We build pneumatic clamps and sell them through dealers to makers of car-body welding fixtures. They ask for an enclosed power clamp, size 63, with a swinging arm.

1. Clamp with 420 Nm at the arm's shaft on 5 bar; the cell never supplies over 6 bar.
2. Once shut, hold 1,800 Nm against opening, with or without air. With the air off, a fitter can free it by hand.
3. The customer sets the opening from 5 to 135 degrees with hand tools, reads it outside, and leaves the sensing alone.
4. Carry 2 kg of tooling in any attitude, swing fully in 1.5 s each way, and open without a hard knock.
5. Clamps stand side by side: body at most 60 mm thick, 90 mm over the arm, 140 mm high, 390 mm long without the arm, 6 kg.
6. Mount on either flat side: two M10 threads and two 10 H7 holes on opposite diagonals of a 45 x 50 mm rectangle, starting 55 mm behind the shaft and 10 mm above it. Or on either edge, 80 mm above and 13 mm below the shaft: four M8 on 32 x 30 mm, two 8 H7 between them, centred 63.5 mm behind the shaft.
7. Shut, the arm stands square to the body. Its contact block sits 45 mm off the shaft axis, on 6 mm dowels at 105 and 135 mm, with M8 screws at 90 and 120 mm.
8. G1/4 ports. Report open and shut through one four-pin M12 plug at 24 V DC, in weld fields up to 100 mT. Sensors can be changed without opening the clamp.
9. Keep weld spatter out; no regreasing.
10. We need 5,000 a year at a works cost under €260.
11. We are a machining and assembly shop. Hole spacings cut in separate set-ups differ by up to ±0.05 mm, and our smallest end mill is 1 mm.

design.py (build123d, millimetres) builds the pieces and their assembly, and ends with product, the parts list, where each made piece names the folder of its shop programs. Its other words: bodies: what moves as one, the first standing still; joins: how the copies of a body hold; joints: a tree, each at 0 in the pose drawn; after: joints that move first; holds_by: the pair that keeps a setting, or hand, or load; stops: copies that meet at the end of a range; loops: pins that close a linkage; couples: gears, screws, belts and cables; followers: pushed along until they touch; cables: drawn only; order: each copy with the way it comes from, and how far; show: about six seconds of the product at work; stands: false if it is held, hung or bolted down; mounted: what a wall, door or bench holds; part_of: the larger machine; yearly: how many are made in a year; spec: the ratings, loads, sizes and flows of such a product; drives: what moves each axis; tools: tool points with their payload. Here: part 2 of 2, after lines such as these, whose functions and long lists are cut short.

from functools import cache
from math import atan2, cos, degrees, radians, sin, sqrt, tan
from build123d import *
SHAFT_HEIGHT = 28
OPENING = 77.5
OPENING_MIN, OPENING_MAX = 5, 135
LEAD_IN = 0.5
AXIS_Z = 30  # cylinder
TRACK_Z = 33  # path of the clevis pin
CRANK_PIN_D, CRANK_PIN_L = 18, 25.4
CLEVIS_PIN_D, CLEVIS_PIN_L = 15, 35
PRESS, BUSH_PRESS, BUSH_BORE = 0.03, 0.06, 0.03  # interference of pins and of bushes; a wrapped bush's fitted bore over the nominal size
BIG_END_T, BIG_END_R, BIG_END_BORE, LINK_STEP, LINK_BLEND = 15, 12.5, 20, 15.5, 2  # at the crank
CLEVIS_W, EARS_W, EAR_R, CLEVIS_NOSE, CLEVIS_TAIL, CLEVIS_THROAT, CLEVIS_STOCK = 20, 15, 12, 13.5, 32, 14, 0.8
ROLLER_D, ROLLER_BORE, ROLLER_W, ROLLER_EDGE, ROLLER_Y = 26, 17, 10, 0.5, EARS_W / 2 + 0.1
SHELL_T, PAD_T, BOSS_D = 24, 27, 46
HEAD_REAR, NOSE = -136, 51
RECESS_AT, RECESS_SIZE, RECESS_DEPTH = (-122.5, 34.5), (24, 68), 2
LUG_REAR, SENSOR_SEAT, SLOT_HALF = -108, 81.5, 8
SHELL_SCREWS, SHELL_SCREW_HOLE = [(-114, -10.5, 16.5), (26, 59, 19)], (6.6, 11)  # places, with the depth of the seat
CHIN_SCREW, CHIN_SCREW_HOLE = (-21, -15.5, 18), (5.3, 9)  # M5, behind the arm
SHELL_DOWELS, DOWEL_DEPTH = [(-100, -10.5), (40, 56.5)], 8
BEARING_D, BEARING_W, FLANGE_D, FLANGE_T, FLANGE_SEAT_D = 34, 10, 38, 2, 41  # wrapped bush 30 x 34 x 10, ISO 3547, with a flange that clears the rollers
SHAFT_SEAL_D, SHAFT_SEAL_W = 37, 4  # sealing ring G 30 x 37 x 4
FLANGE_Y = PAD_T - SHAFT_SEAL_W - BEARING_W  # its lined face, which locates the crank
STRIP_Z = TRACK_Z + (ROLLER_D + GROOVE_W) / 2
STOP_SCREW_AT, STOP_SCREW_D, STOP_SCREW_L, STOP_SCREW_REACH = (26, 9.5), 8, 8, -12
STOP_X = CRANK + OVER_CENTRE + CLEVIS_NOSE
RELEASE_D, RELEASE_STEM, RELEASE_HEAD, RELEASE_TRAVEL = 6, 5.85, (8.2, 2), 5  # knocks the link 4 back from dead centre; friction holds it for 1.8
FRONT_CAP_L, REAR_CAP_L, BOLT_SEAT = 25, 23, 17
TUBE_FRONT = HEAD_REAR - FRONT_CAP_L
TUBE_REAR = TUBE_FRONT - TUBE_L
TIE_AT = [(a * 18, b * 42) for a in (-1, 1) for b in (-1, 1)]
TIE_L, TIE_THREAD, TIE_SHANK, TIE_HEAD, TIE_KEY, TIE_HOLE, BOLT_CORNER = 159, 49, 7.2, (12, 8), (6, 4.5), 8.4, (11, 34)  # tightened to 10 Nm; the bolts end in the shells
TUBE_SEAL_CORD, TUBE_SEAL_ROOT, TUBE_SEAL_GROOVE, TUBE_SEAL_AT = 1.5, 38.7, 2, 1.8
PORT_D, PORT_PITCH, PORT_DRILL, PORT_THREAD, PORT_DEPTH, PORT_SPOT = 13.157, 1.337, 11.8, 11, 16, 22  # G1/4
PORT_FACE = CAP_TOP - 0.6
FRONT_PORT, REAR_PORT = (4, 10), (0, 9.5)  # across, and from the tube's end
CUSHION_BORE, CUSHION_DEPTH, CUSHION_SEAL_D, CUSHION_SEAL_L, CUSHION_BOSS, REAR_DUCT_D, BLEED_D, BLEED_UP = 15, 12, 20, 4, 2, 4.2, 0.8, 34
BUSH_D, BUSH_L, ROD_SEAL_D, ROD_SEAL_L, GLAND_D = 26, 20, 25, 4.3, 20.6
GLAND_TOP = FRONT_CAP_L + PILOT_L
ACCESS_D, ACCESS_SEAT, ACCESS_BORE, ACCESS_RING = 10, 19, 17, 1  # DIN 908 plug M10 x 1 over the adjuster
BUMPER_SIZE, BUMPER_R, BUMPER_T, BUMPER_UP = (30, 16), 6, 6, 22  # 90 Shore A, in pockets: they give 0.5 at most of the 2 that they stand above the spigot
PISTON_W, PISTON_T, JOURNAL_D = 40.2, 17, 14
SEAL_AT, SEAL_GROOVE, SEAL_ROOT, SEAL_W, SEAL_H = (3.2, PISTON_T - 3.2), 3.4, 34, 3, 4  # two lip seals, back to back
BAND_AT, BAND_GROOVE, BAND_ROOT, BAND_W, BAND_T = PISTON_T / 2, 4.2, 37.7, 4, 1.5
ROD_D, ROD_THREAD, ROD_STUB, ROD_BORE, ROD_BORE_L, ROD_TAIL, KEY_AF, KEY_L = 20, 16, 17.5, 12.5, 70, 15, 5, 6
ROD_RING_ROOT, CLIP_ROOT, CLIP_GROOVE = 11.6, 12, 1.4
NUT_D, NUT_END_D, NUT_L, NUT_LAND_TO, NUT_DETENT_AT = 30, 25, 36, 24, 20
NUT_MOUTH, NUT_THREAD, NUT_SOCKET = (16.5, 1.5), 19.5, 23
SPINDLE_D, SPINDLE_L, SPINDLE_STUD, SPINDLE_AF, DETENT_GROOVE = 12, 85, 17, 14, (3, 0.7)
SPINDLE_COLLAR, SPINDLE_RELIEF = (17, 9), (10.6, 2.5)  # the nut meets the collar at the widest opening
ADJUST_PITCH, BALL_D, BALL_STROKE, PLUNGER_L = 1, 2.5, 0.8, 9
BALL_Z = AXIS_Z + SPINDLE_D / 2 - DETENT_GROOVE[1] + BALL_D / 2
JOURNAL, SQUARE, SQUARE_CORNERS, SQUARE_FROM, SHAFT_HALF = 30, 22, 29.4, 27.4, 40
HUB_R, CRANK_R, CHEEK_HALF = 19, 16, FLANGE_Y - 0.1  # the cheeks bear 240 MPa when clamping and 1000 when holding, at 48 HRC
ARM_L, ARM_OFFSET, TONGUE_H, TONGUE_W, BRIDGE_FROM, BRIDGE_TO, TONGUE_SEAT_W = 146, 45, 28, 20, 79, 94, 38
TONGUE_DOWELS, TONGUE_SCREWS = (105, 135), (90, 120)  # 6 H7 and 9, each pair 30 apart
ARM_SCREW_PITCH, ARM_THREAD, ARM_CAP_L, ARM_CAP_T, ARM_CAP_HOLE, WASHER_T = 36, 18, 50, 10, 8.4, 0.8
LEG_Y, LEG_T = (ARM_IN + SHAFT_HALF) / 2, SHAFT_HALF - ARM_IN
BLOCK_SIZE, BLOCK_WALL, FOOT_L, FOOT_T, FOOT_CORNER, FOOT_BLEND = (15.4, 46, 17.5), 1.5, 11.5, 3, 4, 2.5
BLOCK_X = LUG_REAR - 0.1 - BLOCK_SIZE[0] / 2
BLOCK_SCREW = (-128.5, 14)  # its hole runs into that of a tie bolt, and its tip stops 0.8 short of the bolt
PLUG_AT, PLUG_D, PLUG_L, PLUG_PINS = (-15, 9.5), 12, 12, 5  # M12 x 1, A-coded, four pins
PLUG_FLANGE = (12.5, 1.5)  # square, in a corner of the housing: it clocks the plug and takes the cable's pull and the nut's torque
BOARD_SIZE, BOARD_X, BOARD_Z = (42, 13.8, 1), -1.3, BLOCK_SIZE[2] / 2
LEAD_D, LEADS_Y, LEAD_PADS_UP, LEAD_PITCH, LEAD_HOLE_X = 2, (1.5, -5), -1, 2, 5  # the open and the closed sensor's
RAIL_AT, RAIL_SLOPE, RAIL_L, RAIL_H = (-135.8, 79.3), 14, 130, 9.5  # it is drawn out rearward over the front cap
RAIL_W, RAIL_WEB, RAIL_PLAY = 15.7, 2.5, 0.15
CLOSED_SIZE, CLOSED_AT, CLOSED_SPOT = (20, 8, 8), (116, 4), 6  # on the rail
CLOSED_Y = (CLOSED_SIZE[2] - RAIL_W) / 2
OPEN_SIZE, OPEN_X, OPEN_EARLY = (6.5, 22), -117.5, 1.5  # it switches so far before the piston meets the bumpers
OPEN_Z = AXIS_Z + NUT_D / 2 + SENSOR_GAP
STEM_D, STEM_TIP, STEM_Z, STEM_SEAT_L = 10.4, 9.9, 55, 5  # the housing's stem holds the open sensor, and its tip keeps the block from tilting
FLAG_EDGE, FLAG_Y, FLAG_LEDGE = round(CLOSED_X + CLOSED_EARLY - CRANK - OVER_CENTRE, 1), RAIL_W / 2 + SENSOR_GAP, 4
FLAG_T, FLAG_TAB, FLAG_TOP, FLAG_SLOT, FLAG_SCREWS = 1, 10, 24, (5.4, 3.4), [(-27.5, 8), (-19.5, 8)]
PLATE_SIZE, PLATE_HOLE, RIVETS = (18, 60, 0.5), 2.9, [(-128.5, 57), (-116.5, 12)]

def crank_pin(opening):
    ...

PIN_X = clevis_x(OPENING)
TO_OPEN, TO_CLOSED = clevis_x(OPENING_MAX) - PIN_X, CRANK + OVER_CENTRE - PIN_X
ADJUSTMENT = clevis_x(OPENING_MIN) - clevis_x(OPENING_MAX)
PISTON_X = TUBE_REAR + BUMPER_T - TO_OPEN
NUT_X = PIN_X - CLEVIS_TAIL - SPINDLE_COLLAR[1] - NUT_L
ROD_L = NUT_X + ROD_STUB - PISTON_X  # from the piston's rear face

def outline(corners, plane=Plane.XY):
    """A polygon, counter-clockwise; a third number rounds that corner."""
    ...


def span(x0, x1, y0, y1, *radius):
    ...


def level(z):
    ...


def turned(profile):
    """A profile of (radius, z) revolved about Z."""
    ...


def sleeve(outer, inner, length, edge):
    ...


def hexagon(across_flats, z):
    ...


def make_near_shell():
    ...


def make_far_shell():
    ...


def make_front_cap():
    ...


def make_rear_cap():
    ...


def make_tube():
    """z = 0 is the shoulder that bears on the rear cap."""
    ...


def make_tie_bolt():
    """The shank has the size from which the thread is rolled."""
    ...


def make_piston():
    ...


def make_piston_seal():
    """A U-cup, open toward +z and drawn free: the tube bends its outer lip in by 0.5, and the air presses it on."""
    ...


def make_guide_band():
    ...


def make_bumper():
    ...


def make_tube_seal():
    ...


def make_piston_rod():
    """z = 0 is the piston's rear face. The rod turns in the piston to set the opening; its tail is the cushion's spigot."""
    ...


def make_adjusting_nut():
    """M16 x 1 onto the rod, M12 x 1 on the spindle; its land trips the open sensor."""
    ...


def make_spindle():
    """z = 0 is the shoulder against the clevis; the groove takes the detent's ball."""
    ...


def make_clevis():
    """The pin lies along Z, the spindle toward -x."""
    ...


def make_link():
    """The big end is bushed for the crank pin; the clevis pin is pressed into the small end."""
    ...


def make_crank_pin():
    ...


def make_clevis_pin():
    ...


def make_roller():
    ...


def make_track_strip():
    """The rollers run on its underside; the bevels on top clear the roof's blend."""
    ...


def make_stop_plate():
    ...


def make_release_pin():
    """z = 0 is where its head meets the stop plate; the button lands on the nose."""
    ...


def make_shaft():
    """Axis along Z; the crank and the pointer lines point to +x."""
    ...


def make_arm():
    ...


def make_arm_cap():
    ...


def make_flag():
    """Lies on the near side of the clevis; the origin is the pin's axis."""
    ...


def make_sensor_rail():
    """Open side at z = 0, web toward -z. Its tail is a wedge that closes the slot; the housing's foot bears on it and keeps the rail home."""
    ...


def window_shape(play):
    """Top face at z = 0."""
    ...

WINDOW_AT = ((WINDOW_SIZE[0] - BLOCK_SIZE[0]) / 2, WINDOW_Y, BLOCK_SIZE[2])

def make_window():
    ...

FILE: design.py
def housing_hollow():
    """Open toward the lug, which hides the resin. The plug is soldered to the board before both go in from this side."""
    long, wide, high = BLOCK_SIZE
    with BuildPart() as part:
        with BuildSketch(Plane.YZ.offset(long / 2)), Locations((0, high / 2)):
            RectangleRounded(wide - 2 * BLOCK_WALL, high - 2 * BLOCK_WALL, 0.6)
        extrude(amount=BLOCK_WALL - long, taper=0.6)
        # Ledge under the free end of the board
        with BuildSketch(Plane.YZ.offset(BLOCK_WALL - long / 2)), Locations((wide / 2 - BLOCK_WALL, high / 3)):
            Rectangle(3, 2)
        extrude(amount=BOARD_X - BOARD_SIZE[2] + long / 2 - BLOCK_WALL, taper=0.6, mode=Mode.SUBTRACT)
    return part.part


def stem_bore():
    """The open sensor is bonded in against the step."""
    tip, step, r = STEM_Z - SENSOR_SEAT, OPEN_Z + OPEN_SIZE[1] - SENSOR_SEAT, OPEN_SIZE[0] / 2
    return turned([(0, tip), (r + 0.17, tip), (r + 0.05, step), (r - 0.45, step), (r - 0.6, BLOCK_WALL + 0.5), (0, BLOCK_WALL + 0.5)])


def make_sensor_housing():
    long, wide, high = BLOCK_SIZE
    back, toe, near, far = -long / 2, -long / 2 - FOOT_L, -SLOT_HALF - 1, wide / 2 - 1
    screw = (BLOCK_SCREW[0] - BLOCK_X, BLOCK_SCREW[1])
    with BuildPart() as part:
        with BuildSketch():
            RectangleRounded(long, wide, 1.2)
        extrude(amount=high, taper=0.6)
        fillet(part.faces().sort_by(Axis.Z)[-1].edges(), 0.6)
        # Foot with its cut corner, blended into the block except under the screw's head
        extrude(outline([(toe, near, 2), (0, near), (0, far), (toe + FOOT_CORNER, far, 2), (toe, far - FOOT_CORNER, 2)]), FOOT_T, taper=1)
        blend = [(back - FOOT_BLEND, FOOT_T - 1), (back + 1, FOOT_T - 1), (back + 1, FOOT_T + 2 * FOOT_BLEND), (back, FOOT_T, FOOT_BLEND), (back - FOOT_BLEND, FOOT_T)]
        extrude(outline(blend, Plane.XZ.offset(0.5 - far)), far - near - 1)
        with BuildSketch(level(FOOT_T)), Locations(screw):
            Circle(9.4 / 2)
        extrude(amount=FOOT_BLEND, mode=Mode.SUBTRACT)
        add(housing_hollow(), mode=Mode.SUBTRACT)
        with Locations((OPEN_X - BLOCK_X, 0)):
            add(turned([(0, STEM_Z - SENSOR_SEAT), (STEM_TIP / 2 - LEAD_IN, STEM_Z - SENSOR_SEAT), (STEM_TIP / 2, STEM_Z - SENSOR_SEAT + 1), (STEM_D / 2, 0), (0, 0)]))
            add(stem_bore(), mode=Mode.SUBTRACT)
        with BuildSketch(), Locations((LEAD_HOLE_X, LEADS_Y[1])):
            Circle(LEAD_D / 2 + 0.1)
        extrude(amount=2 * BLOCK_WALL, mode=Mode.SUBTRACT)
        with Locations(WINDOW_AT):
            add(window_shape(0.05), mode=Mode.SUBTRACT)
        with BuildSketch(Plane.YZ.offset(back)), Locations(PLUG_AT):
            Circle(PLUG_D / 2 + 0.05)
        extrude(amount=2 * BLOCK_WALL, mode=Mode.SUBTRACT)
        with Locations(screw):
            Hole(5.3 / 2)
    return part.part


BOARD_PLUG = (-PLUG_AT[0], PLUG_AT[1] - BOARD_Z)
BOARD_LEADS = [(-y, LEAD_PADS_UP) for y in LEADS_Y]
PIN_HOLE, CORE_HOLE = 1.2, 0.7


def make_board():
    with BuildPart() as part:
        with BuildSketch():
            Rectangle(*BOARD_SIZE[:2])
            with Locations(BOARD_PLUG), PolarLocations(PLUG_PINS / 2, 4, 45):
                Circle(PIN_HOLE / 2, mode=Mode.SUBTRACT)
            with Locations(*BOARD_LEADS), GridLocations(LEAD_PITCH, 0, 3, 1):
                Circle(CORE_HOLE / 2, mode=Mode.SUBTRACT)
        extrude(amount=BOARD_SIZE[2])
    return part.part


def make_rating_plate():
    with BuildPart() as part:
        with BuildSketch():
            RectangleRounded(*PLATE_SIZE[:2], 1.5)
            with Locations(*[(x - RECESS_AT[0], y - RECESS_AT[1]) for x, y in RIVETS]):
                Circle(PLATE_HOLE / 2, mode=Mode.SUBTRACT)
        extrude(amount=PLATE_SIZE[2])
    return part.part


# Bought parts


def make_cap_screw(d, length, head, key):
    with BuildPart() as part:
        add(turned([(0, -length), (d / 2 - 0.6, -length), (d / 2, 0.6 - length), (d / 2, 0), (head / 2, 0), (head / 2, 0.9 * d), (head / 2 - 0.1 * d, d), (0, d)]))
        extrude(hexagon(key, d), -0.55 * d, mode=Mode.SUBTRACT)
    return part.part


def make_flag_screw():
    with BuildPart() as part:
        add(turned([(0, -5), (1.5, -5), (1.5, 0), (2.85, 0), (2.85, 1.65, 1.3), (0, 1.65)]))
        extrude(hexagon(2, 1.65), -1.1, mode=Mode.SUBTRACT)
    return part.part


def make_stop_screw():
    r = STOP_SCREW_D / 2
    with BuildPart() as part:
        add(turned([(0, -STOP_SCREW_L), (r - 0.6, -STOP_SCREW_L), (r, 0.6 - STOP_SCREW_L), (r, 0), (0, 0)]))
        extrude(hexagon(4, 0), -3.1, mode=Mode.SUBTRACT)
    return part.part


def make_detent():
    with BuildPart() as part:
        add(turned([(0, -PLUNGER_L), (1.6, -PLUNGER_L), (2, 0.4 - PLUNGER_L), (2, 0), (0, 0)]))
        with Locations((0, 0, -PLUNGER_L)):
            Cylinder(BALL_D / 2 + 0.02, 2 * BALL_D, mode=Mode.SUBTRACT)
        Box(0.6, 4, 1.6, mode=Mode.SUBTRACT)
    return part.part


def make_detent_ball():
    with BuildPart() as part:
        Sphere(BALL_D / 2)
    return part.part


def make_access_plug():
    with BuildPart() as part:
        add(turned([(0, -8), (4.4, -8), (5, -7.4), (5, 0), (7, 0), (7, 3, 0.6), (0, 3)]))
        extrude(hexagon(5, 3), -5, mode=Mode.SUBTRACT)
    return part.part


def make_shaft_bush():
    """z = 0 is the lined face of the flange."""
    bore, seat = (JOURNAL + BUSH_BORE) / 2, (BEARING_D + BUSH_PRESS) / 2
    return turned([(bore, 0, 1.9), (FLANGE_D / 2, 0), (FLANGE_D / 2, FLANGE_T), (seat, FLANGE_T), (seat, BEARING_W - 0.6), (seat - 0.3, BEARING_W), (bore, BEARING_W)])


def make_cushion_seal():
    """Drawn free. Its lip points to +z, into the cylinder: trapped air presses it on, and air from the port lifts it."""
    tail, seat = JOURNAL_D / 2, (CUSHION_SEAL_D + BUSH_PRESS) / 2
    return turned([(tail + 0.6, 0), (seat, 0), (seat, CUSHION_SEAL_L), (seat - 1, CUSHION_SEAL_L), (seat - 1, 1.2), (tail + 1.2, 1.2),
                   (tail + 0.4, CUSHION_SEAL_L), (tail - 0.35, CUSHION_SEAL_L - 0.6)])


def make_shaft_seal():
    """Drawn free: its lip presses on the journal."""
    shaft, seat = JOURNAL / 2, (SHAFT_SEAL_D + BUSH_PRESS) / 2
    return turned([(shaft + 0.5, 0), (seat, 0), (seat, SHAFT_SEAL_W), (shaft + 0.2, SHAFT_SEAL_W), (shaft - 0.45, 2.8), (shaft - 0.45, 2.2)])


def make_o_ring(bore, cord):
    with BuildPart() as part:
        Torus((bore + cord) / 2, cord / 2)
    return part.part


def make_rod_seal():
    """Drawn free: its lips press on rod and bore."""
    rod, bore = ROD_D / 2, ROD_SEAL_D / 2
    return turned([(rod - 0.25, 0), (rod + 0.7, 0), ((rod + bore) / 2, 1.5), (bore - 0.7, 0), (bore + 0.25, 0), (bore + 0.2, 2.5), (bore - 0.1, 4), (rod + 0.1, 4), (rod - 0.2, 2.5)])


def make_clip():
    with BuildPart() as part:
        with BuildSketch():
            Circle(23 / 2)
            Circle(CLIP_ROOT / 2, mode=Mode.SUBTRACT)
            Rectangle(10.2, 20, align=(Align.CENTER, Align.MAX), mode=Mode.SUBTRACT)
        extrude(amount=1.3)
    return part.part


def make_closed_sensor():
    """The active face is the round spot on +z."""
    with BuildPart() as part:
        Box(*CLOSED_SIZE)
        with Locations((CLOSED_SPOT, 0, CLOSED_SIZE[2] / 2)):
            Hole(3, 0.1)
    return part.part


def make_plug():
    """z = 0 is the outside of the housing; the flange bears on its inside, and the pins run back through the board."""
    board, r = BLOCK_SIZE[0] / 2 + BOARD_X, PLUG_D / 2
    with BuildPart() as part:
        add(turned([(0, BOARD_SIZE[2] - board), (r - 1, BOARD_SIZE[2] - board), (r - 1, -BLOCK_WALL), (r, -BLOCK_WALL), (r, PLUG_L - 0.5), (r - 0.5, PLUG_L),
                    (4.2, PLUG_L), (4.2, 3), (0, 3)]))
        with BuildSketch(level(-BLOCK_WALL)):
            RectangleRounded(PLUG_FLANGE[0], PLUG_FLANGE[0], 1)
        extrude(amount=-PLUG_FLANGE[1])
        with BuildSketch(level(-board - 1)), PolarLocations(PLUG_PINS / 2, 4, 45):
            Circle(0.5)
        extrude(amount=board + 10)
        with BuildSketch(level(3)), Locations((0, 4.2)):
            Circle(0.8)
        extrude(amount=PLUG_L - 4)
    return part.part


def make_potting():
    """Fills the housing to its mouth, over all solder joints and both leads. What runs on round the board isn't drawn."""
    with BuildPart() as part:
        add(housing_hollow())
        split(bisect_by=Plane.YZ.offset(BOARD_X))
        split(bisect_by=Plane.YZ.offset(BLOCK_SIZE[0] / 2 - 0.5), keep=Keep.BOTTOM)
        with BuildSketch(Plane.YZ.offset(BOARD_X)), Locations(PLUG_AT), PolarLocations(PLUG_PINS / 2, 4, 45):
            Circle(0.5)
        extrude(amount=1, mode=Mode.SUBTRACT)
    return part.part


def make_plug_cap():
    return turned([(5.96, 0), (6.8, 0), (6.8, 9.5), (7.6, 9.5), (7.6, 11), (0, 11), (0, 10), (5.96, 10)])


def make_port_cap(tab=0):
    with BuildPart() as part:
        add(turned([(0, -7), (6, -7), (PORT_D / 2, -6.4), (PORT_D / 2, 0), (8.8, 0), (8.8, 1.6, 0.5), (5, 1.6), (5, -6), (0, -6)]))
        if tab:
            extrude(outline(span(-tab, -6, -4, 4, 2), level(0.8)), 0.8)
    return part.part


def make_rivet():
    return turned([(0, -5), (0.9, -5), (1.275, -4.4), (1.275, 0), (2.3, 0), (2.3, 1.7, 1.6), (0, 1.7)])


def at(x, y, z):
    return [x, y, z + SHAFT_HEIGHT]


def across(x, z, y=0, turn=0):
    """Local Z toward the near side, local X turned up from the nose."""
    return Location(at(x, y, z)) * Rot(90, 0, 0) * Rot(0, 0, turn)


def along(x, y=0, z=AXIS_Z, way=1):
    """Local Z along the cylinder, local Y up."""
    return Plane(at(x, y, z), (0, way, 0), (way, 0, 0)).location


ARM = Location(at(0, 0, 0)) * Rot(0, 90 - OPENING, 0)
BLOCK = Location(at(BLOCK_X, 0, SENSOR_SEAT))
CRANK_X, CRANK_Z = crank_pin(OPENING)
RAIL = across(*RAIL_AT, turn=-RAIL_SLOPE)
PLUG_X, PLUG_Z = BLOCK_X - BLOCK_SIZE[0] / 2, SENSOR_SEAT + PLUG_AT[1]

if __name__ == "__main__":
    caps = [ARM * Pos(-SQUARE / 2, y, 0) * Rot(0, -90, 0) for y in (-LEG_Y, LEG_Y)]
    cap_holes = [cap * Pos(side * ARM_SCREW_PITCH / 2, 0, ARM_CAP_T) for cap in caps for side in (-1, 1)]
    plate_y = RECESS_DEPTH - SHELL_T
    bearing, shaft_seal, piston_seal, stop_screw = make_shaft_bush(), make_shaft_seal(), make_piston_seal(), make_stop_screw()
    roller, roller_bush = make_roller(), sleeve(ROLLER_BORE + 0.04, CLEVIS_PIN_D + BUSH_BORE, ROLLER_W, 0.2)
    arm_cap, washer, arm_screw = make_arm_cap(), sleeve(13, 8.4, WASHER_T, 0), make_cap_screw(8, 25, 13, 6)
    tie_bolt, tube_seal, shell_screw, dowel = make_tie_bolt(), make_tube_seal(), make_cap_screw(6, 30, 10, 5), sleeve(6, 0, 2 * DOWEL_DEPTH, 0.6)
    flag_screw, rivet, bumper = make_flag_screw(), make_rivet(), make_bumper()
    assembly = Compound(children=[
        across(0, 0) * make_far_shell(),  # Far shell-1
        across(0, 0) * make_near_shell(),  # Near shell-1
        *[across(x, z, DOWEL_DEPTH) * dowel for x, z in SHELL_DOWELS],  # Dowel
        *[across(x, z, -seat) * shell_screw for x, z, seat in SHELL_SCREWS],  # Shell screw
        across(*CHIN_SCREW[:2], -CHIN_SCREW[2]) * make_cap_screw(5, 30, 8.5, 4),  # Chin screw-1
        *[Location(at(0, side * FLANGE_Y, 0), (-side * 90, 0, 0)) * bearing for side in (1, -1)],  # Shaft bush
        *[Location(at(0, side * (PAD_T - SHAFT_SEAL_W), 0), (-side * 90, 0, 0)) * shaft_seal for side in (1, -1)],  # Shaft seal
        Location(at(0, 0, STRIP_Z)) * make_track_strip(),  # Track strip-1
        *[Location(at(STOP_SCREW_AT[0], side * STOP_SCREW_AT[1], -CRANK_R - STOP_SCREW_L), (180, 0, 0)) * stop_screw for side in (1, -1)],  # Stop screw
        along(STOP_X, z=TRACK_Z) * make_stop_plate(),  # Stop plate-1
        along(STOP_X, z=TRACK_Z) * make_release_pin(),  # Release pin-1
        across(*RECESS_AT, plate_y) * make_rating_plate(),  # Rating plate-1
        *[across(x, z, plate_y - PLATE_SIZE[2]) * rivet for x, z in RIVETS],  # Drive rivet
        across(0, 0, turn=OPENING) * make_shaft(),  # Shaft-1
        across(CRANK_X, CRANK_Z, CRANK_PIN_L / 2) * make_crank_pin(),  # Crank pin-1
        across(CRANK_X, CRANK_Z, turn=degrees(atan2(TRACK_Z - CRANK_Z, PIN_X - CRANK_X))) * make_link(),  # Link-1
        across(CRANK_X, CRANK_Z, BIG_END_T / 2) * sleeve(BIG_END_BORE + 0.04, CRANK_PIN_D + BUSH_BORE, BIG_END_T, 0.2),  # Link bush-1
        across(PIN_X, TRACK_Z) * make_clevis(),  # Clevis-1
        across(PIN_X, TRACK_Z, CLEVIS_PIN_L / 2) * make_clevis_pin(),  # Clevis pin-1
        *[across(PIN_X, TRACK_Z, y) * roller for y in (ROLLER_Y + ROLLER_W, -ROLLER_Y)],  # Roller
        *[across(PIN_X, TRACK_Z, y) * roller_bush for y in (ROLLER_Y + ROLLER_W, -ROLLER_Y)],  # Roller bush
        across(PIN_X, TRACK_Z, -FLAG_Y) * make_flag(),  # Flag-1
        *[across(PIN_X + x, TRACK_Z + z, -FLAG_Y - FLAG_T) * flag_screw for x, z in FLAG_SCREWS],  # Flag screw
        along(PIN_X - CLEVIS_TAIL) * make_spindle(),  # Spindle-1
        along(NUT_X) * make_adjusting_nut(),  # Adjusting nut-1
        Location(at(NUT_X + NUT_DETENT_AT, 0, BALL_Z - BALL_D / 2 + BALL_STROKE + PLUNGER_L)) * make_detent(),  # Spring plunger-1
        Location(at(NUT_X + NUT_DETENT_AT, 0, BALL_Z)) * make_detent_ball(),  # Plunger ball-1
        along(PISTON_X) * make_piston_rod(),  # Piston rod-1
        along(PISTON_X + PISTON_T / 2) * make_o_ring(11.5, 1.5),  # Rod O-ring-1
        along(PISTON_X - CLIP_GROOVE + 0.05) * make_clip(),  # Clip-1
        along(PISTON_X) * make_piston(),  # Piston-1
        *[along(PISTON_X + z, way=way) * piston_seal for z, way in zip(SEAL_AT, (-1, 1))],  # Piston seal
        along(PISTON_X + BAND_AT) * make_guide_band(),  # Guide band-1
        along(TUBE_FRONT) * make_front_cap(),  # Front cap-1
        along(TUBE_FRONT + GLAND_TOP - BUSH_L) * sleeve(BUSH_D + BUSH_PRESS, ROD_D, BUSH_L, 0.4),  # Rod bush-1
        along(TUBE_FRONT + GLAND_TOP - BUSH_L - 4) * make_rod_seal(),  # Rod seal-1
        along(TUBE_REAR) * make_tube(),  # Tube-1
        *[along(x) * tube_seal for x in (TUBE_FRONT - TUBE_SEAL_AT, TUBE_REAR + TUBE_SEAL_AT)],  # Tube seal
        along(TUBE_REAR, way=-1) * make_rear_cap(),  # Rear cap-1
        along(TUBE_REAR + CUSHION_BOSS - CUSHION_SEAL_L) * make_cushion_seal(),  # Cushion seal-1
        *[along(TUBE_REAR, z=AXIS_Z + side * BUMPER_UP) * bumper for side in (1, -1)],  # Bumper
        along(TUBE_REAR - ACCESS_SEAT - ACCESS_RING, way=-1) * make_access_plug(),  # Access plug-1
        along(TUBE_REAR - ACCESS_SEAT, way=-1) * sleeve(13.5, 10.2, ACCESS_RING, 0),  # Plug washer-1
        *[along(TUBE_REAR - BOLT_SEAT, y, AXIS_Z + z, -1) * tie_bolt for y, z in TIE_AT],  # Tie bolt
        Location(at(TUBE_FRONT + FRONT_PORT[1], FRONT_PORT[0], AXIS_Z + PORT_FACE)) * make_port_cap(tab=20),  # Front port cap-1
        Location(at(TUBE_REAR - REAR_PORT[1], 0, AXIS_Z + PORT_FACE)) * make_port_cap(),  # Rear port cap-1
        RAIL * Pos(0, 0, RAIL_W / 2) * make_sensor_rail(),  # Sensor rail-1
        RAIL * Pos(*CLOSED_AT, -CLOSED_Y) * make_closed_sensor(),  # Closed sensor-1
        Location(at(OPEN_X, 0, OPEN_Z)) * sleeve(OPEN_SIZE[0], 0, OPEN_SIZE[1], 0.3),  # Open sensor-1
        BLOCK * make_sensor_housing(),  # Sensor housing-1
        BLOCK * Pos(WINDOW_AT) * make_window(),  # Window-1
        BLOCK * make_potting(),  # Potting-1
        Location(at(*BLOCK_SCREW, SENSOR_SEAT + FOOT_T)) * make_cap_screw(5, 8, 8.5, 4),  # Sensor screw-1
        along(BLOCK_X + BOARD_X, z=SENSOR_SEAT + BOARD_Z, way=-1) * make_board(),  # Board-1
        along(PLUG_X, PLUG_AT[0], PLUG_Z, -1) * make_plug(),  # M12 plug-1
        along(PLUG_X - 2, PLUG_AT[0], PLUG_Z, -1) * make_plug_cap(),  # Plug cap-1
        ARM * make_arm(),  # Arm-1
        *[place * arm_cap for place in caps],  # Arm cap
        *[place * washer for place in cap_holes],  # Lock washer
        *[place * Pos(0, 0, WASHER_T) * arm_screw for place in cap_holes],  # Arm screw
    ])


def made(name, material, finish, **more):
    return {name: {"folder": name.lower().replace(" ", "_"), "material": material, "finish": finish, **more}}


def thread(male, d, pitch, start, end):
    start, end = ([0, 0, p] if isinstance(p, (int, float)) else p for p in (start, end))
    return {"male": male, "d": d, "pitch": pitch, "from": start, "to": end}


def copies(name, count):
    return [f"{name}-{n + 1}" for n in range(count)]


def put(names, way=None, travel=40, **more):
    return {"put": [names] if isinstance(names, str) else names, **({"from": way, "travel": travel} if way else {}), **more}


def lead(*points):
    """A sensor's three-core lead through (place, direction) pairs."""
    return {"d": 2, "finish": "black rubber", "through": [["frame", at(*place), way] for place, way in points]}


def on_rail(along_rail, y, up=RAIL_H / 2):
    place = (RAIL * Pos(along_rail, up)).position
    return place.X, y, place.Z - SHAFT_HEIGHT


FRONT, REAR, FAR, NEAR, UP, DOWN = [1, 0, 0], [-1, 0, 0], [0, 1, 0], [0, -1, 0], [0, 0, 1], [0, 0, -1]
TONGUE_WAY = [sin(radians(OPENING)), 0, -cos(radians(OPENING))]
HEEL_WAY = [-v for v in TONGUE_WAY]
RAIL_WAY = [-cos(radians(RAIL_SLOPE)), 0, sin(radians(RAIL_SLOPE))]
TOOL_POINT = list((ARM * Pos(TONGUE_SCREWS[1], 0, ARM_OFFSET)).position)
PADS_X, PADS_Z = BLOCK_X + BOARD_X, SENSOR_SEAT + BOARD_Z + LEAD_PADS_UP

product = {
    "name": "Pneumatic power clamp, size 63",
    "yearly": 5000,
    "pieces": {
        **made("Far shell", "aluminium 7075-T6", "aluminium"),
        **made("Near shell", "aluminium 7075-T6", "aluminium"),
        **made("Track strip", "tool steel O1", "steel"),
        **made("Stop plate", "steel C45", "blackened steel"),
        **made("Release pin", "alloy steel 42CrMo4", "blackened steel"),
        **made("Rating plate", "aluminium 5052-H32", "#b4b7ba aluminium"),
        **made("Shaft", "alloy steel 42CrMo4", "steel"),
        **made("Crank pin", "bearing steel 100Cr6", "steel"),
        **made("Link", "alloy steel 42CrMo4", "steel"),
        **made("Clevis", "alloy steel 42CrMo4", "blackened steel", threads=[thread(False, SPINDLE_D, 1.75, [-CLEVIS_TAIL, AXIS_Z - TRACK_Z, 0], [-CLEVIS_THROAT, AXIS_Z - TRACK_Z, 0])]),
        **made("Clevis pin", "bearing steel 100Cr6", "steel"),
        **made("Roller", "bearing steel 100Cr6", "steel"),
        **made("Flag", "steel DC01", "zinc steel"),
        **made("Spindle", "alloy steel 42CrMo4", "blackened steel", threads=[thread(True, SPINDLE_D, 1.75, 4, SPINDLE_STUD), thread(True, SPINDLE_D, ADJUST_PITCH, -SPINDLE_COLLAR[1] - SPINDLE_RELIEF[1], -SPINDLE_COLLAR[1] - SPINDLE_L)]),

        **made("Adjusting nut", "free-cutting steel 11SMnPb30", "blackened steel",
               threads=[thread(False, ROD_THREAD, 1, NUT_MOUTH[1], NUT_THREAD), thread(False, SPINDLE_D, ADJUST_PITCH, NUT_L, NUT_SOCKET)]),
        **made("Piston rod", "steel C45", "chrome", threads=[thread(True, ROD_THREAD, 1, ROD_L - ROD_STUB + NUT_MOUTH[1], ROD_L)]),
        **made("Piston", "aluminium 6061-T6", "aluminium"),
        **made("Piston seal", "rubber NBR", "black rubber"),
        **made("Guide band", "acetal (POM)", "white plastic", flexible=True),
        **made("Front cap", "aluminium A380", "#808287 aluminium"),
        **made("Rear cap", "aluminium A380", "#808287 aluminium"),
        **made("Tube", "aluminium 6063-T6", "aluminium"),
        **made("Tie bolt", "bolt steel 23MnB4", "zinc steel", threads=[thread(True, 8, 1.25, TIE_THREAD - TIE_L, -TIE_L)]),
        **made("Bumper", "rubber NBR", "black rubber"),
        **made("Sensor rail", "PBT-GF30", "black plastic"),
        **made("Sensor housing", "PBT-GF30", "black plastic"),
        **made("Window", "PC", "clear"),
        **made("Board", "FR4", "green plastic"),
        **made("Arm", "alloy steel 42CrMo4", "blackened steel"),
        **made("Arm cap", "alloy steel 42CrMo4", "blackened steel"),
        "Dowel": {"bought": "ISO2338 6x16"},  # m6: a transition fit in the H7 holes, captive between the shells
        "Shell screw": {"bought": "ISO4762 M6x30", "finish": "zinc steel"},  # class 12.9
        "Chin screw": {"bought": "ISO4762 M5x30", "finish": "zinc steel"},  # class 12.9
        "Arm screw": {"bought": "ISO4762 M8x25", "finish": "zinc steel"},  # class 12.9, 20 Nm
        "Sensor screw": {"bought": "ISO4762 M5x8", "finish": "zinc steel"},
        "Stop screw": {"bought": "ISO4026 M8x8"},  # 45H
        "Flag screw": {"bought": "ISO7380 M3x5"},
        "Clip": {"bought": "DIN6799 12"},
        "Rod O-ring": {"bought": "ORING 11.5x1.5", "material": "rubber NBR"},
        "Plug washer": {"bought": "copper sealing washer DIN 7603 A 10 x 13.5 x 1", "material": "copper", "finish": "copper", "grams": 0.5},
        "Tube seal": {"bought": "O-ring 65 x 1.5 NBR 70", "material": "rubber NBR", "finish": "black rubber", "grams": 0.5},
        "Rod seal": {"bought": "pneumatic rod lip seal 20 x 25 x 4, polyurethane", "material": "TPU", "finish": "#2a6fb0 plastic", "grams": 1},
        "Cushion seal": {"bought": "pneumatic cushioning lip seal 14 x 20 x 4, one-way, NBR on a steel case", "material": "rubber NBR", "finish": "black rubber", "grams": 1},
        "Rod bush": {"bought": "sintered bronze bush 20 x 26 x 20, ISO 2795", "material": "sintered bronze", "finish": "bronze", "grams": 29},
        "Shaft bush": {"bought": "PTFE-lined wrapped bush 30 x 34 x 10 with flange 38 x 2", "material": "sintered bronze", "finish": "bronze", "grams": 19},
        "Link bush": {"bought": "PTFE-lined wrapped bush 18 x 20 x 15, ISO 3547", "material": "sintered bronze", "finish": "bronze", "grams": 6.5},
        "Roller bush": {"bought": "PTFE-lined wrapped bush 15 x 17 x 10, ISO 3547", "material": "sintered bronze", "finish": "bronze", "grams": 3.6},
        "Shaft seal": {"bought": "single-lip sealing ring G 30 x 37 x 4, NBR on a steel case", "material": "rubber NBR", "finish": "black rubber", "grams": 3},
        "Lock washer": {"bought": "serrated safety washer 8.4 x 13 x 0.8", "material": "spring steel", "finish": "zinc steel", "grams": 0.5},
        "Spring plunger": {"bought": "ball spring plunger M4 x 9, slotted, 8.5 to 14 N", "material": "stainless steel 304", "finish": "stainless steel", "grams": 0.5, "threads": [thread(True, 4, 0.7, 0, -PLUNGER_L)]},
        "Plunger ball": {"bought": "ball spring plunger M4 x 9, slotted, 8.5 to 14 N", "material": "stainless steel 420", "finish": "stainless steel", "grams": 0.06},
        "Access plug": {"bought": "screw plug DIN 908 M10 x 1", "material": "mild steel S235", "finish": "zinc steel", "grams": 7, "threads": [thread(True, ACCESS_D, 1, 0, -8)]},
        "Drive rivet": {"bought": "round head grooved pin ISO 8746 2.5 x 5", "material": "stainless steel 304", "finish": "stainless steel", "grams": 0.3},
        # The three shipping caps come off before use
        "Front port cap": {"bought": "shipping plug G1/4 with tab", "material": "LDPE", "finish": "white plastic", "grams": 1, "threads": [thread(True, PORT_D, PORT_PITCH, 0, -7)]},
        "Rear port cap": {"bought": "shipping plug G1/4", "material": "LDPE", "finish": "white plastic", "grams": 1, "threads": [thread(True, PORT_D, PORT_PITCH, 0, -7)]},
        "Plug cap": {"bought": "push-on dust cap 12", "material": "LDPE", "finish": "white plastic", "grams": 0.5},
        "M12 plug": {"bought": "M12 A-coded male connector, 4 pins, rear flange, for circuit boards, IP67, 30 V 4 A", "material": "brass C360", "finish": "nickel", "grams": 8},
        "Potting": {"bought": "clear polyurethane potting resin", "material": "resin", "finish": "clear", "grams": 7},
        "Closed sensor": {"bought": "inductive proximity sensor 8 x 8 x 20, range 2 (0.9 on aluminium), PNP NO, 10-30 V 100 mA, short-circuit proof, weld-field immune to 100 mT",
                          "material": "PBT-GF30", "finish": "#d9a514 plastic", "grams": 4},
        "Open sensor": {"bought": "inductive proximity sensor 6.5 x 22, flush, range 2, PNP NO, 10-30 V 100 mA, short-circuit proof, weld-field immune to 100 mT",
                        "material": "stainless steel 304", "finish": "stainless steel", "grams": 4},
    },
    "bodies": {
        "frame": ["Far shell-1", "Near shell-1"],
        "piston": ["Piston-1", *copies("Piston seal", 2), "Guide band-1"],
        "rod": ["Piston rod-1", "Rod O-ring-1", "Clip-1", "Adjusting nut-1", "Spring plunger-1"],
        "clevis": ["Clevis-1", "Spindle-1", "Flag-1", *copies("Flag screw", 2)],
        "far roller": ["Roller-1", "Roller bush-1"],
        "near roller": ["Roller-2", "Roller bush-2"],
        "ball": ["Plunger ball-1"],
        "link": ["Link-1", "Link bush-1", "Clevis pin-1"],
        "arm": ["Shaft-1", "Crank pin-1", "Arm-1", *copies("Arm cap", 2), *copies("Lock washer", 4), *copies("Arm screw", 4)],
        "release": ["Release pin-1"],
    },
    # Threadlocker holds the rod and the plunger in the nut, the spindle in the clevis, the tie bolts, and the shell, chin, stop, flag and sensor screws;
    "joins": [
        *[[name, "Far shell-1", "press"] for name in ("Shaft bush-1", "Shaft seal-1")],
        *[[name, "Near shell-1", "press"] for name in ("Shaft bush-2", "Shaft seal-2", *copies("Drive rivet", 2))],
        *[[bush, roller, "press"] for bush, roller in zip(copies("Roller bush", 2), copies("Roller", 2))],
        ["Crank pin-1", "Shaft-1", "press"], ["Clevis pin-1", "Link-1", "press"], ["Link bush-1", "Link-1", "press"],
        ["Rod bush-1", "Front cap-1", "press"], ["Cushion seal-1", "Rear cap-1", "press"], ["Potting-1", "Sensor housing-1", "glue"],
        *[[name, "Rear cap-1", "glue"] for name in copies("Bumper", 2)], ["Closed sensor-1", "Sensor rail-1", "glue"], ["Open sensor-1", "Sensor housing-1", "glue"],
        ["Window-1", "Sensor housing-1", "glue"], ["M12 plug-1", "Sensor housing-1", "glue"], ["M12 plug-1", "Board-1", "solder"], ["Plug cap-1", "M12 plug-1", "press"],
    ],
    "joints": [
        {"name": "stroke", "type": "slide", "on": "frame", "moves": "piston", "at": at(PISTON_X + PISTON_T / 2, 0, AXIS_Z), "axis": FRONT, "range": [TO_OPEN, TO_CLOSED]},
        {"name": "adjuster", "type": "hinge", "on": "piston", "moves": "rod", "at": at(PISTON_X + PISTON_T / 2, 0, AXIS_Z), "axis": REAR,
         "range": [0, 360 * ADJUSTMENT / ADJUST_PITCH], "after": {"stroke": TO_OPEN},
         "holds_by": ["Plunger ball-1", "Spindle-1"]},  # against shaking; under load the fine thread locks itself
        {"name": "detent", "type": "slide", "on": "rod", "moves": "ball", "at": at(NUT_X + NUT_DETENT_AT, 0, BALL_Z), "axis": UP, "range": [0, BALL_STROKE]},
        {"name": "rod length", "type": "slide", "on": "piston", "moves": "clevis", "at": at(PIN_X, 0, AXIS_Z), "axis": FRONT, "range": [0, ADJUSTMENT]},
        {"name": "clevis pin", "type": "hinge", "on": "clevis", "moves": "link", "at": at(PIN_X, 0, TRACK_Z), "axis": NEAR},
        *[{"name": name, "type": "hinge", "on": "link", "moves": name, "at": at(PIN_X, side * (ROLLER_Y + ROLLER_W / 2), TRACK_Z), "axis": NEAR}
          for name, side in (("far roller", 1), ("near roller", -1))],
        {"name": "arm", "type": "hinge", "on": "frame", "moves": "arm", "at": at(0, 0, 0), "axis": NEAR, "range": [-OPENING, OPENING_MAX - OPENING]},
        {"name": "release", "type": "slide", "on": "frame", "moves": "release", "at": at(NOSE, 0, TRACK_Z), "axis": REAR, "range": [0, RELEASE_TRAVEL]},
    ],
    "loops": [{"between": ["link", "arm"], "at": at(CRANK_X, 0, CRANK_Z), "axis": NEAR}],
    "couples": [{"follows": "rod length", "drive": "adjuster", "ratio": ADJUST_PITCH / 360, "between": ["Spindle-1", "Adjusting nut-1"]}],
    "followers": [{"joint": "detent", "between": ["Plunger ball-1", "Spindle-1"], "toward": -1}],
    "stops": [
        {"joint": "stroke", "at": TO_OPEN, "between": ["Piston-1", "Bumper-1"]},
        {"joint": "stroke", "at": TO_CLOSED, "between": ["Clevis-1", "Stop plate-1"]},
        {"joint": "arm", "at": -OPENING, "between": ["Shaft-1", "Stop screw-1"]},
        {"joint": "rod length", "at": 0, "between": ["Spindle-1", "Adjusting nut-1"]},
        {"joint": "release", "at": 0, "between": ["Release pin-1", "Stop plate-1"]},
        {"joint": "release", "at": RELEASE_TRAVEL, "between": ["Release pin-1", "Far shell-1"]},
    ],
    # 31.0 cm2 at 5 and at 6 bar, closing; opening gives a tenth less
    "drives": [{"joint": "stroke", "by": ["Tube-1", "Piston-1"], "rated": 1550, "peak": 1860, "speed": 80}],
    "tools": [{"on": "Arm-1", "at": TOOL_POINT, "payload_kg": 2}],
    # Air: 6 bar at most from the fixture's 5/2 valve, on which the cell's stop acts; the rear port closes, the front port opens.
    # One rail: 24 V DC (10 to 30), 0.25 A, from the fixture's controller on pins 1 and 3 of the M12 plug, through diode D1.
    # Open sensor: first lead, pads J2, plug pin 2, yellow lamp. Closed sensor: second lead, pads J3, plug pin 4, red lamp.
    "cables": [
        lead(((OPEN_X, 0, OPEN_Z + OPEN_SIZE[1]), UP), ((PADS_X + LEAD_D / 2, 0, SENSOR_SEAT + BLOCK_WALL), UP), ((PADS_X + LEAD_D / 2, LEADS_Y[0], PADS_Z), UP)),
        # This one is heat-set in a zigzag, which gives the 30 by which the block is lifted before the rail follows
        lead((on_rail(CLOSED_AT[0] - CLOSED_SIZE[0] / 2, CLOSED_Y, CLOSED_AT[1]), RAIL_WAY),
             *[(on_rail(94 - 12.5 * k, (4.2, -6.7)[k % 2]), RAIL_WAY) for k in range(6)],
             ((BLOCK_X + LEAD_HOLE_X, LEADS_Y[1], SENSOR_SEAT), UP), ((BLOCK_X + LEAD_HOLE_X, LEADS_Y[1], SENSOR_SEAT + BLOCK_WALL), UP), ((PADS_X, LEADS_Y[1], PADS_Z), REAR)),
    ],
    "order": [
        put("Far shell-1"), put("Shaft bush-1", NEAR), put("Track strip-1", NEAR), put(copies("Dowel", 2), NEAR),
        {"group": "rod", "steps": [put("Piston rod-1"), put("Adjusting nut-1", FRONT)]},
        *[{"group": f"roller {n}", "steps": [put(f"Roller-{n}"), put(f"Roller bush-{n}", NEAR)]} for n in (1, 2)],
        {"group": "link", "steps": [put("Link-1"), put("Link bush-1", NEAR), put("Clevis-1", REAR), put("Clevis pin-1", NEAR, 50)]},
        {"group": "toggle", "steps": [
            put("Shaft-1"), put("@link", UP), put("Crank pin-1", NEAR), put("@roller 1", FAR), put("@roller 2", NEAR),
            put("Spindle-1", REAR), put("@rod", REAR, 100), put(["Spring plunger-1", "Plunger ball-1"], UP)]},
        put("@toggle", NEAR, 80),
        {"group": "stop", "steps": [put("Stop plate-1"), put("Release pin-1", DOWN)]},
        put("@stop", NEAR, 60),
        {"group": "rail", "steps": [put("Sensor rail-1"), put("Closed sensor-1", NEAR)]},
        {"group": "circuit", "steps": [put("Board-1"), put("M12 plug-1", REAR)]},
        # Both leads are soldered to the board's back through the open mouth, and the unit is tested before it is potted
        {"group": "connector", "steps": [put("Sensor housing-1"), put("Window-1", UP), put("Open sensor-1", DOWN), put("@circuit", FRONT), put("Potting-1", in_place="poured")]},
        put("@rail", RAIL_WAY, 140), put("@connector", UP, 50), put("Sensor screw-1", UP),
        # With the head still open and a gauge of CLOSED_EARLY between clevis and stop plate, the flag is slid forward until the red lamp lights
        put("Flag-1", NEAR), put(copies("Flag screw", 2), NEAR),
        {"group": "cover", "steps": [put("Near shell-1"), put("Shaft bush-2", FAR), put("Rating plate-1", NEAR), put(copies("Drive rivet", 2), NEAR)]},
        put("@cover", NEAR, 60), put([*copies("Shell screw", 2), "Chin screw-1"], NEAR, 50), put("Shaft seal-1", FAR), put("Shaft seal-2", NEAR),
        {"group": "gland", "steps": [put("Front cap-1"), put("Rod seal-1", FRONT), put("Rod bush-1", FRONT), put("Tube seal-1", REAR)]},
        put("@gland", REAR, 140), put("Rod O-ring-1", REAR),
        {"group": "piston", "steps": [put("Piston-1"), put("Guide band-1", FRONT), put("Piston seal-1", REAR), put("Piston seal-2", FRONT)]},
        put("@piston", REAR), put("Clip-1", UP, 60), put("Tube-1", REAR, 130),
        {"group": "end", "steps": [put("Rear cap-1"), put("Cushion seal-1", FRONT), put("Tube seal-2", FRONT), put(copies("Bumper", 2), FRONT)]},
        put("@end", REAR), put(copies("Tie bolt", 4), REAR, 175), put("Plug washer-1", REAR), put("Access plug-1", REAR), put(copies("Stop screw", 2), DOWN, 15),
        put("Arm-1", TONGUE_WAY, 100), put(copies("Arm cap", 2), HEEL_WAY, 12), put(copies("Lock washer", 4), HEEL_WAY, 10), put(copies("Arm screw", 4), HEEL_WAY, 30),
        put(["Front port cap-1", "Rear port cap-1"], UP), put("Plug cap-1", REAR, 15),
    ],
    "show": [
        {"move": {"stroke": TO_OPEN}, "seconds": 1}, {"move": {"stroke": TO_CLOSED}, "seconds": 2}, {"light": True, "seconds": 1},
        {"move": {"stroke": TO_OPEN}, "seconds": 1.5}, {"move": {"stroke": 0}, "seconds": 0.8},
    ],
    # Its arm can crush a hand: it belongs in a guarded cell. It is bolted by either side pad or either narrow seat; one pad is named
    "stands": False,
    "mounted": ["Far shell-1"],
    "part_of": "welding fixture",
    "spec": {
        "grams": 5300,
        "volts": 24,
        "mates": [["Front cap-1", "G1/4"], ["Rear cap-1", "G1/4"]],
        "loads": [{"in": "Tube-1", "bar": 6}, {"joint": "arm", "newton_metres": 1800}],
        # The 420 Nm are reached at dead centre only; the toggle gives 15 Nm fully open and about 40 Nm in mid swing
        "work": [{"drive": "stroke", "by": "fluid", "out": "arm", "travel": OPENING_MAX, "newtons": 420000, "rated": 1550}],
        "flows": [
            {"of": "air", "bar": 6, "in": at(TUBE_REAR - REAR_PORT[1], REAR_PORT[0], AXIS_Z + PORT_FACE - 9), "out": at(PISTON_X - 3, 0, AXIS_Z + 15), "bore": 4},
            {"of": "air", "bar": 6, "in": at(TUBE_FRONT + FRONT_PORT[1], FRONT_PORT[0], AXIS_Z + PORT_FACE - 9), "out": at(PISTON_X + PISTON_T + 3, 0, AXIS_Z + 15), "bore": 4},
        ],
    },
}
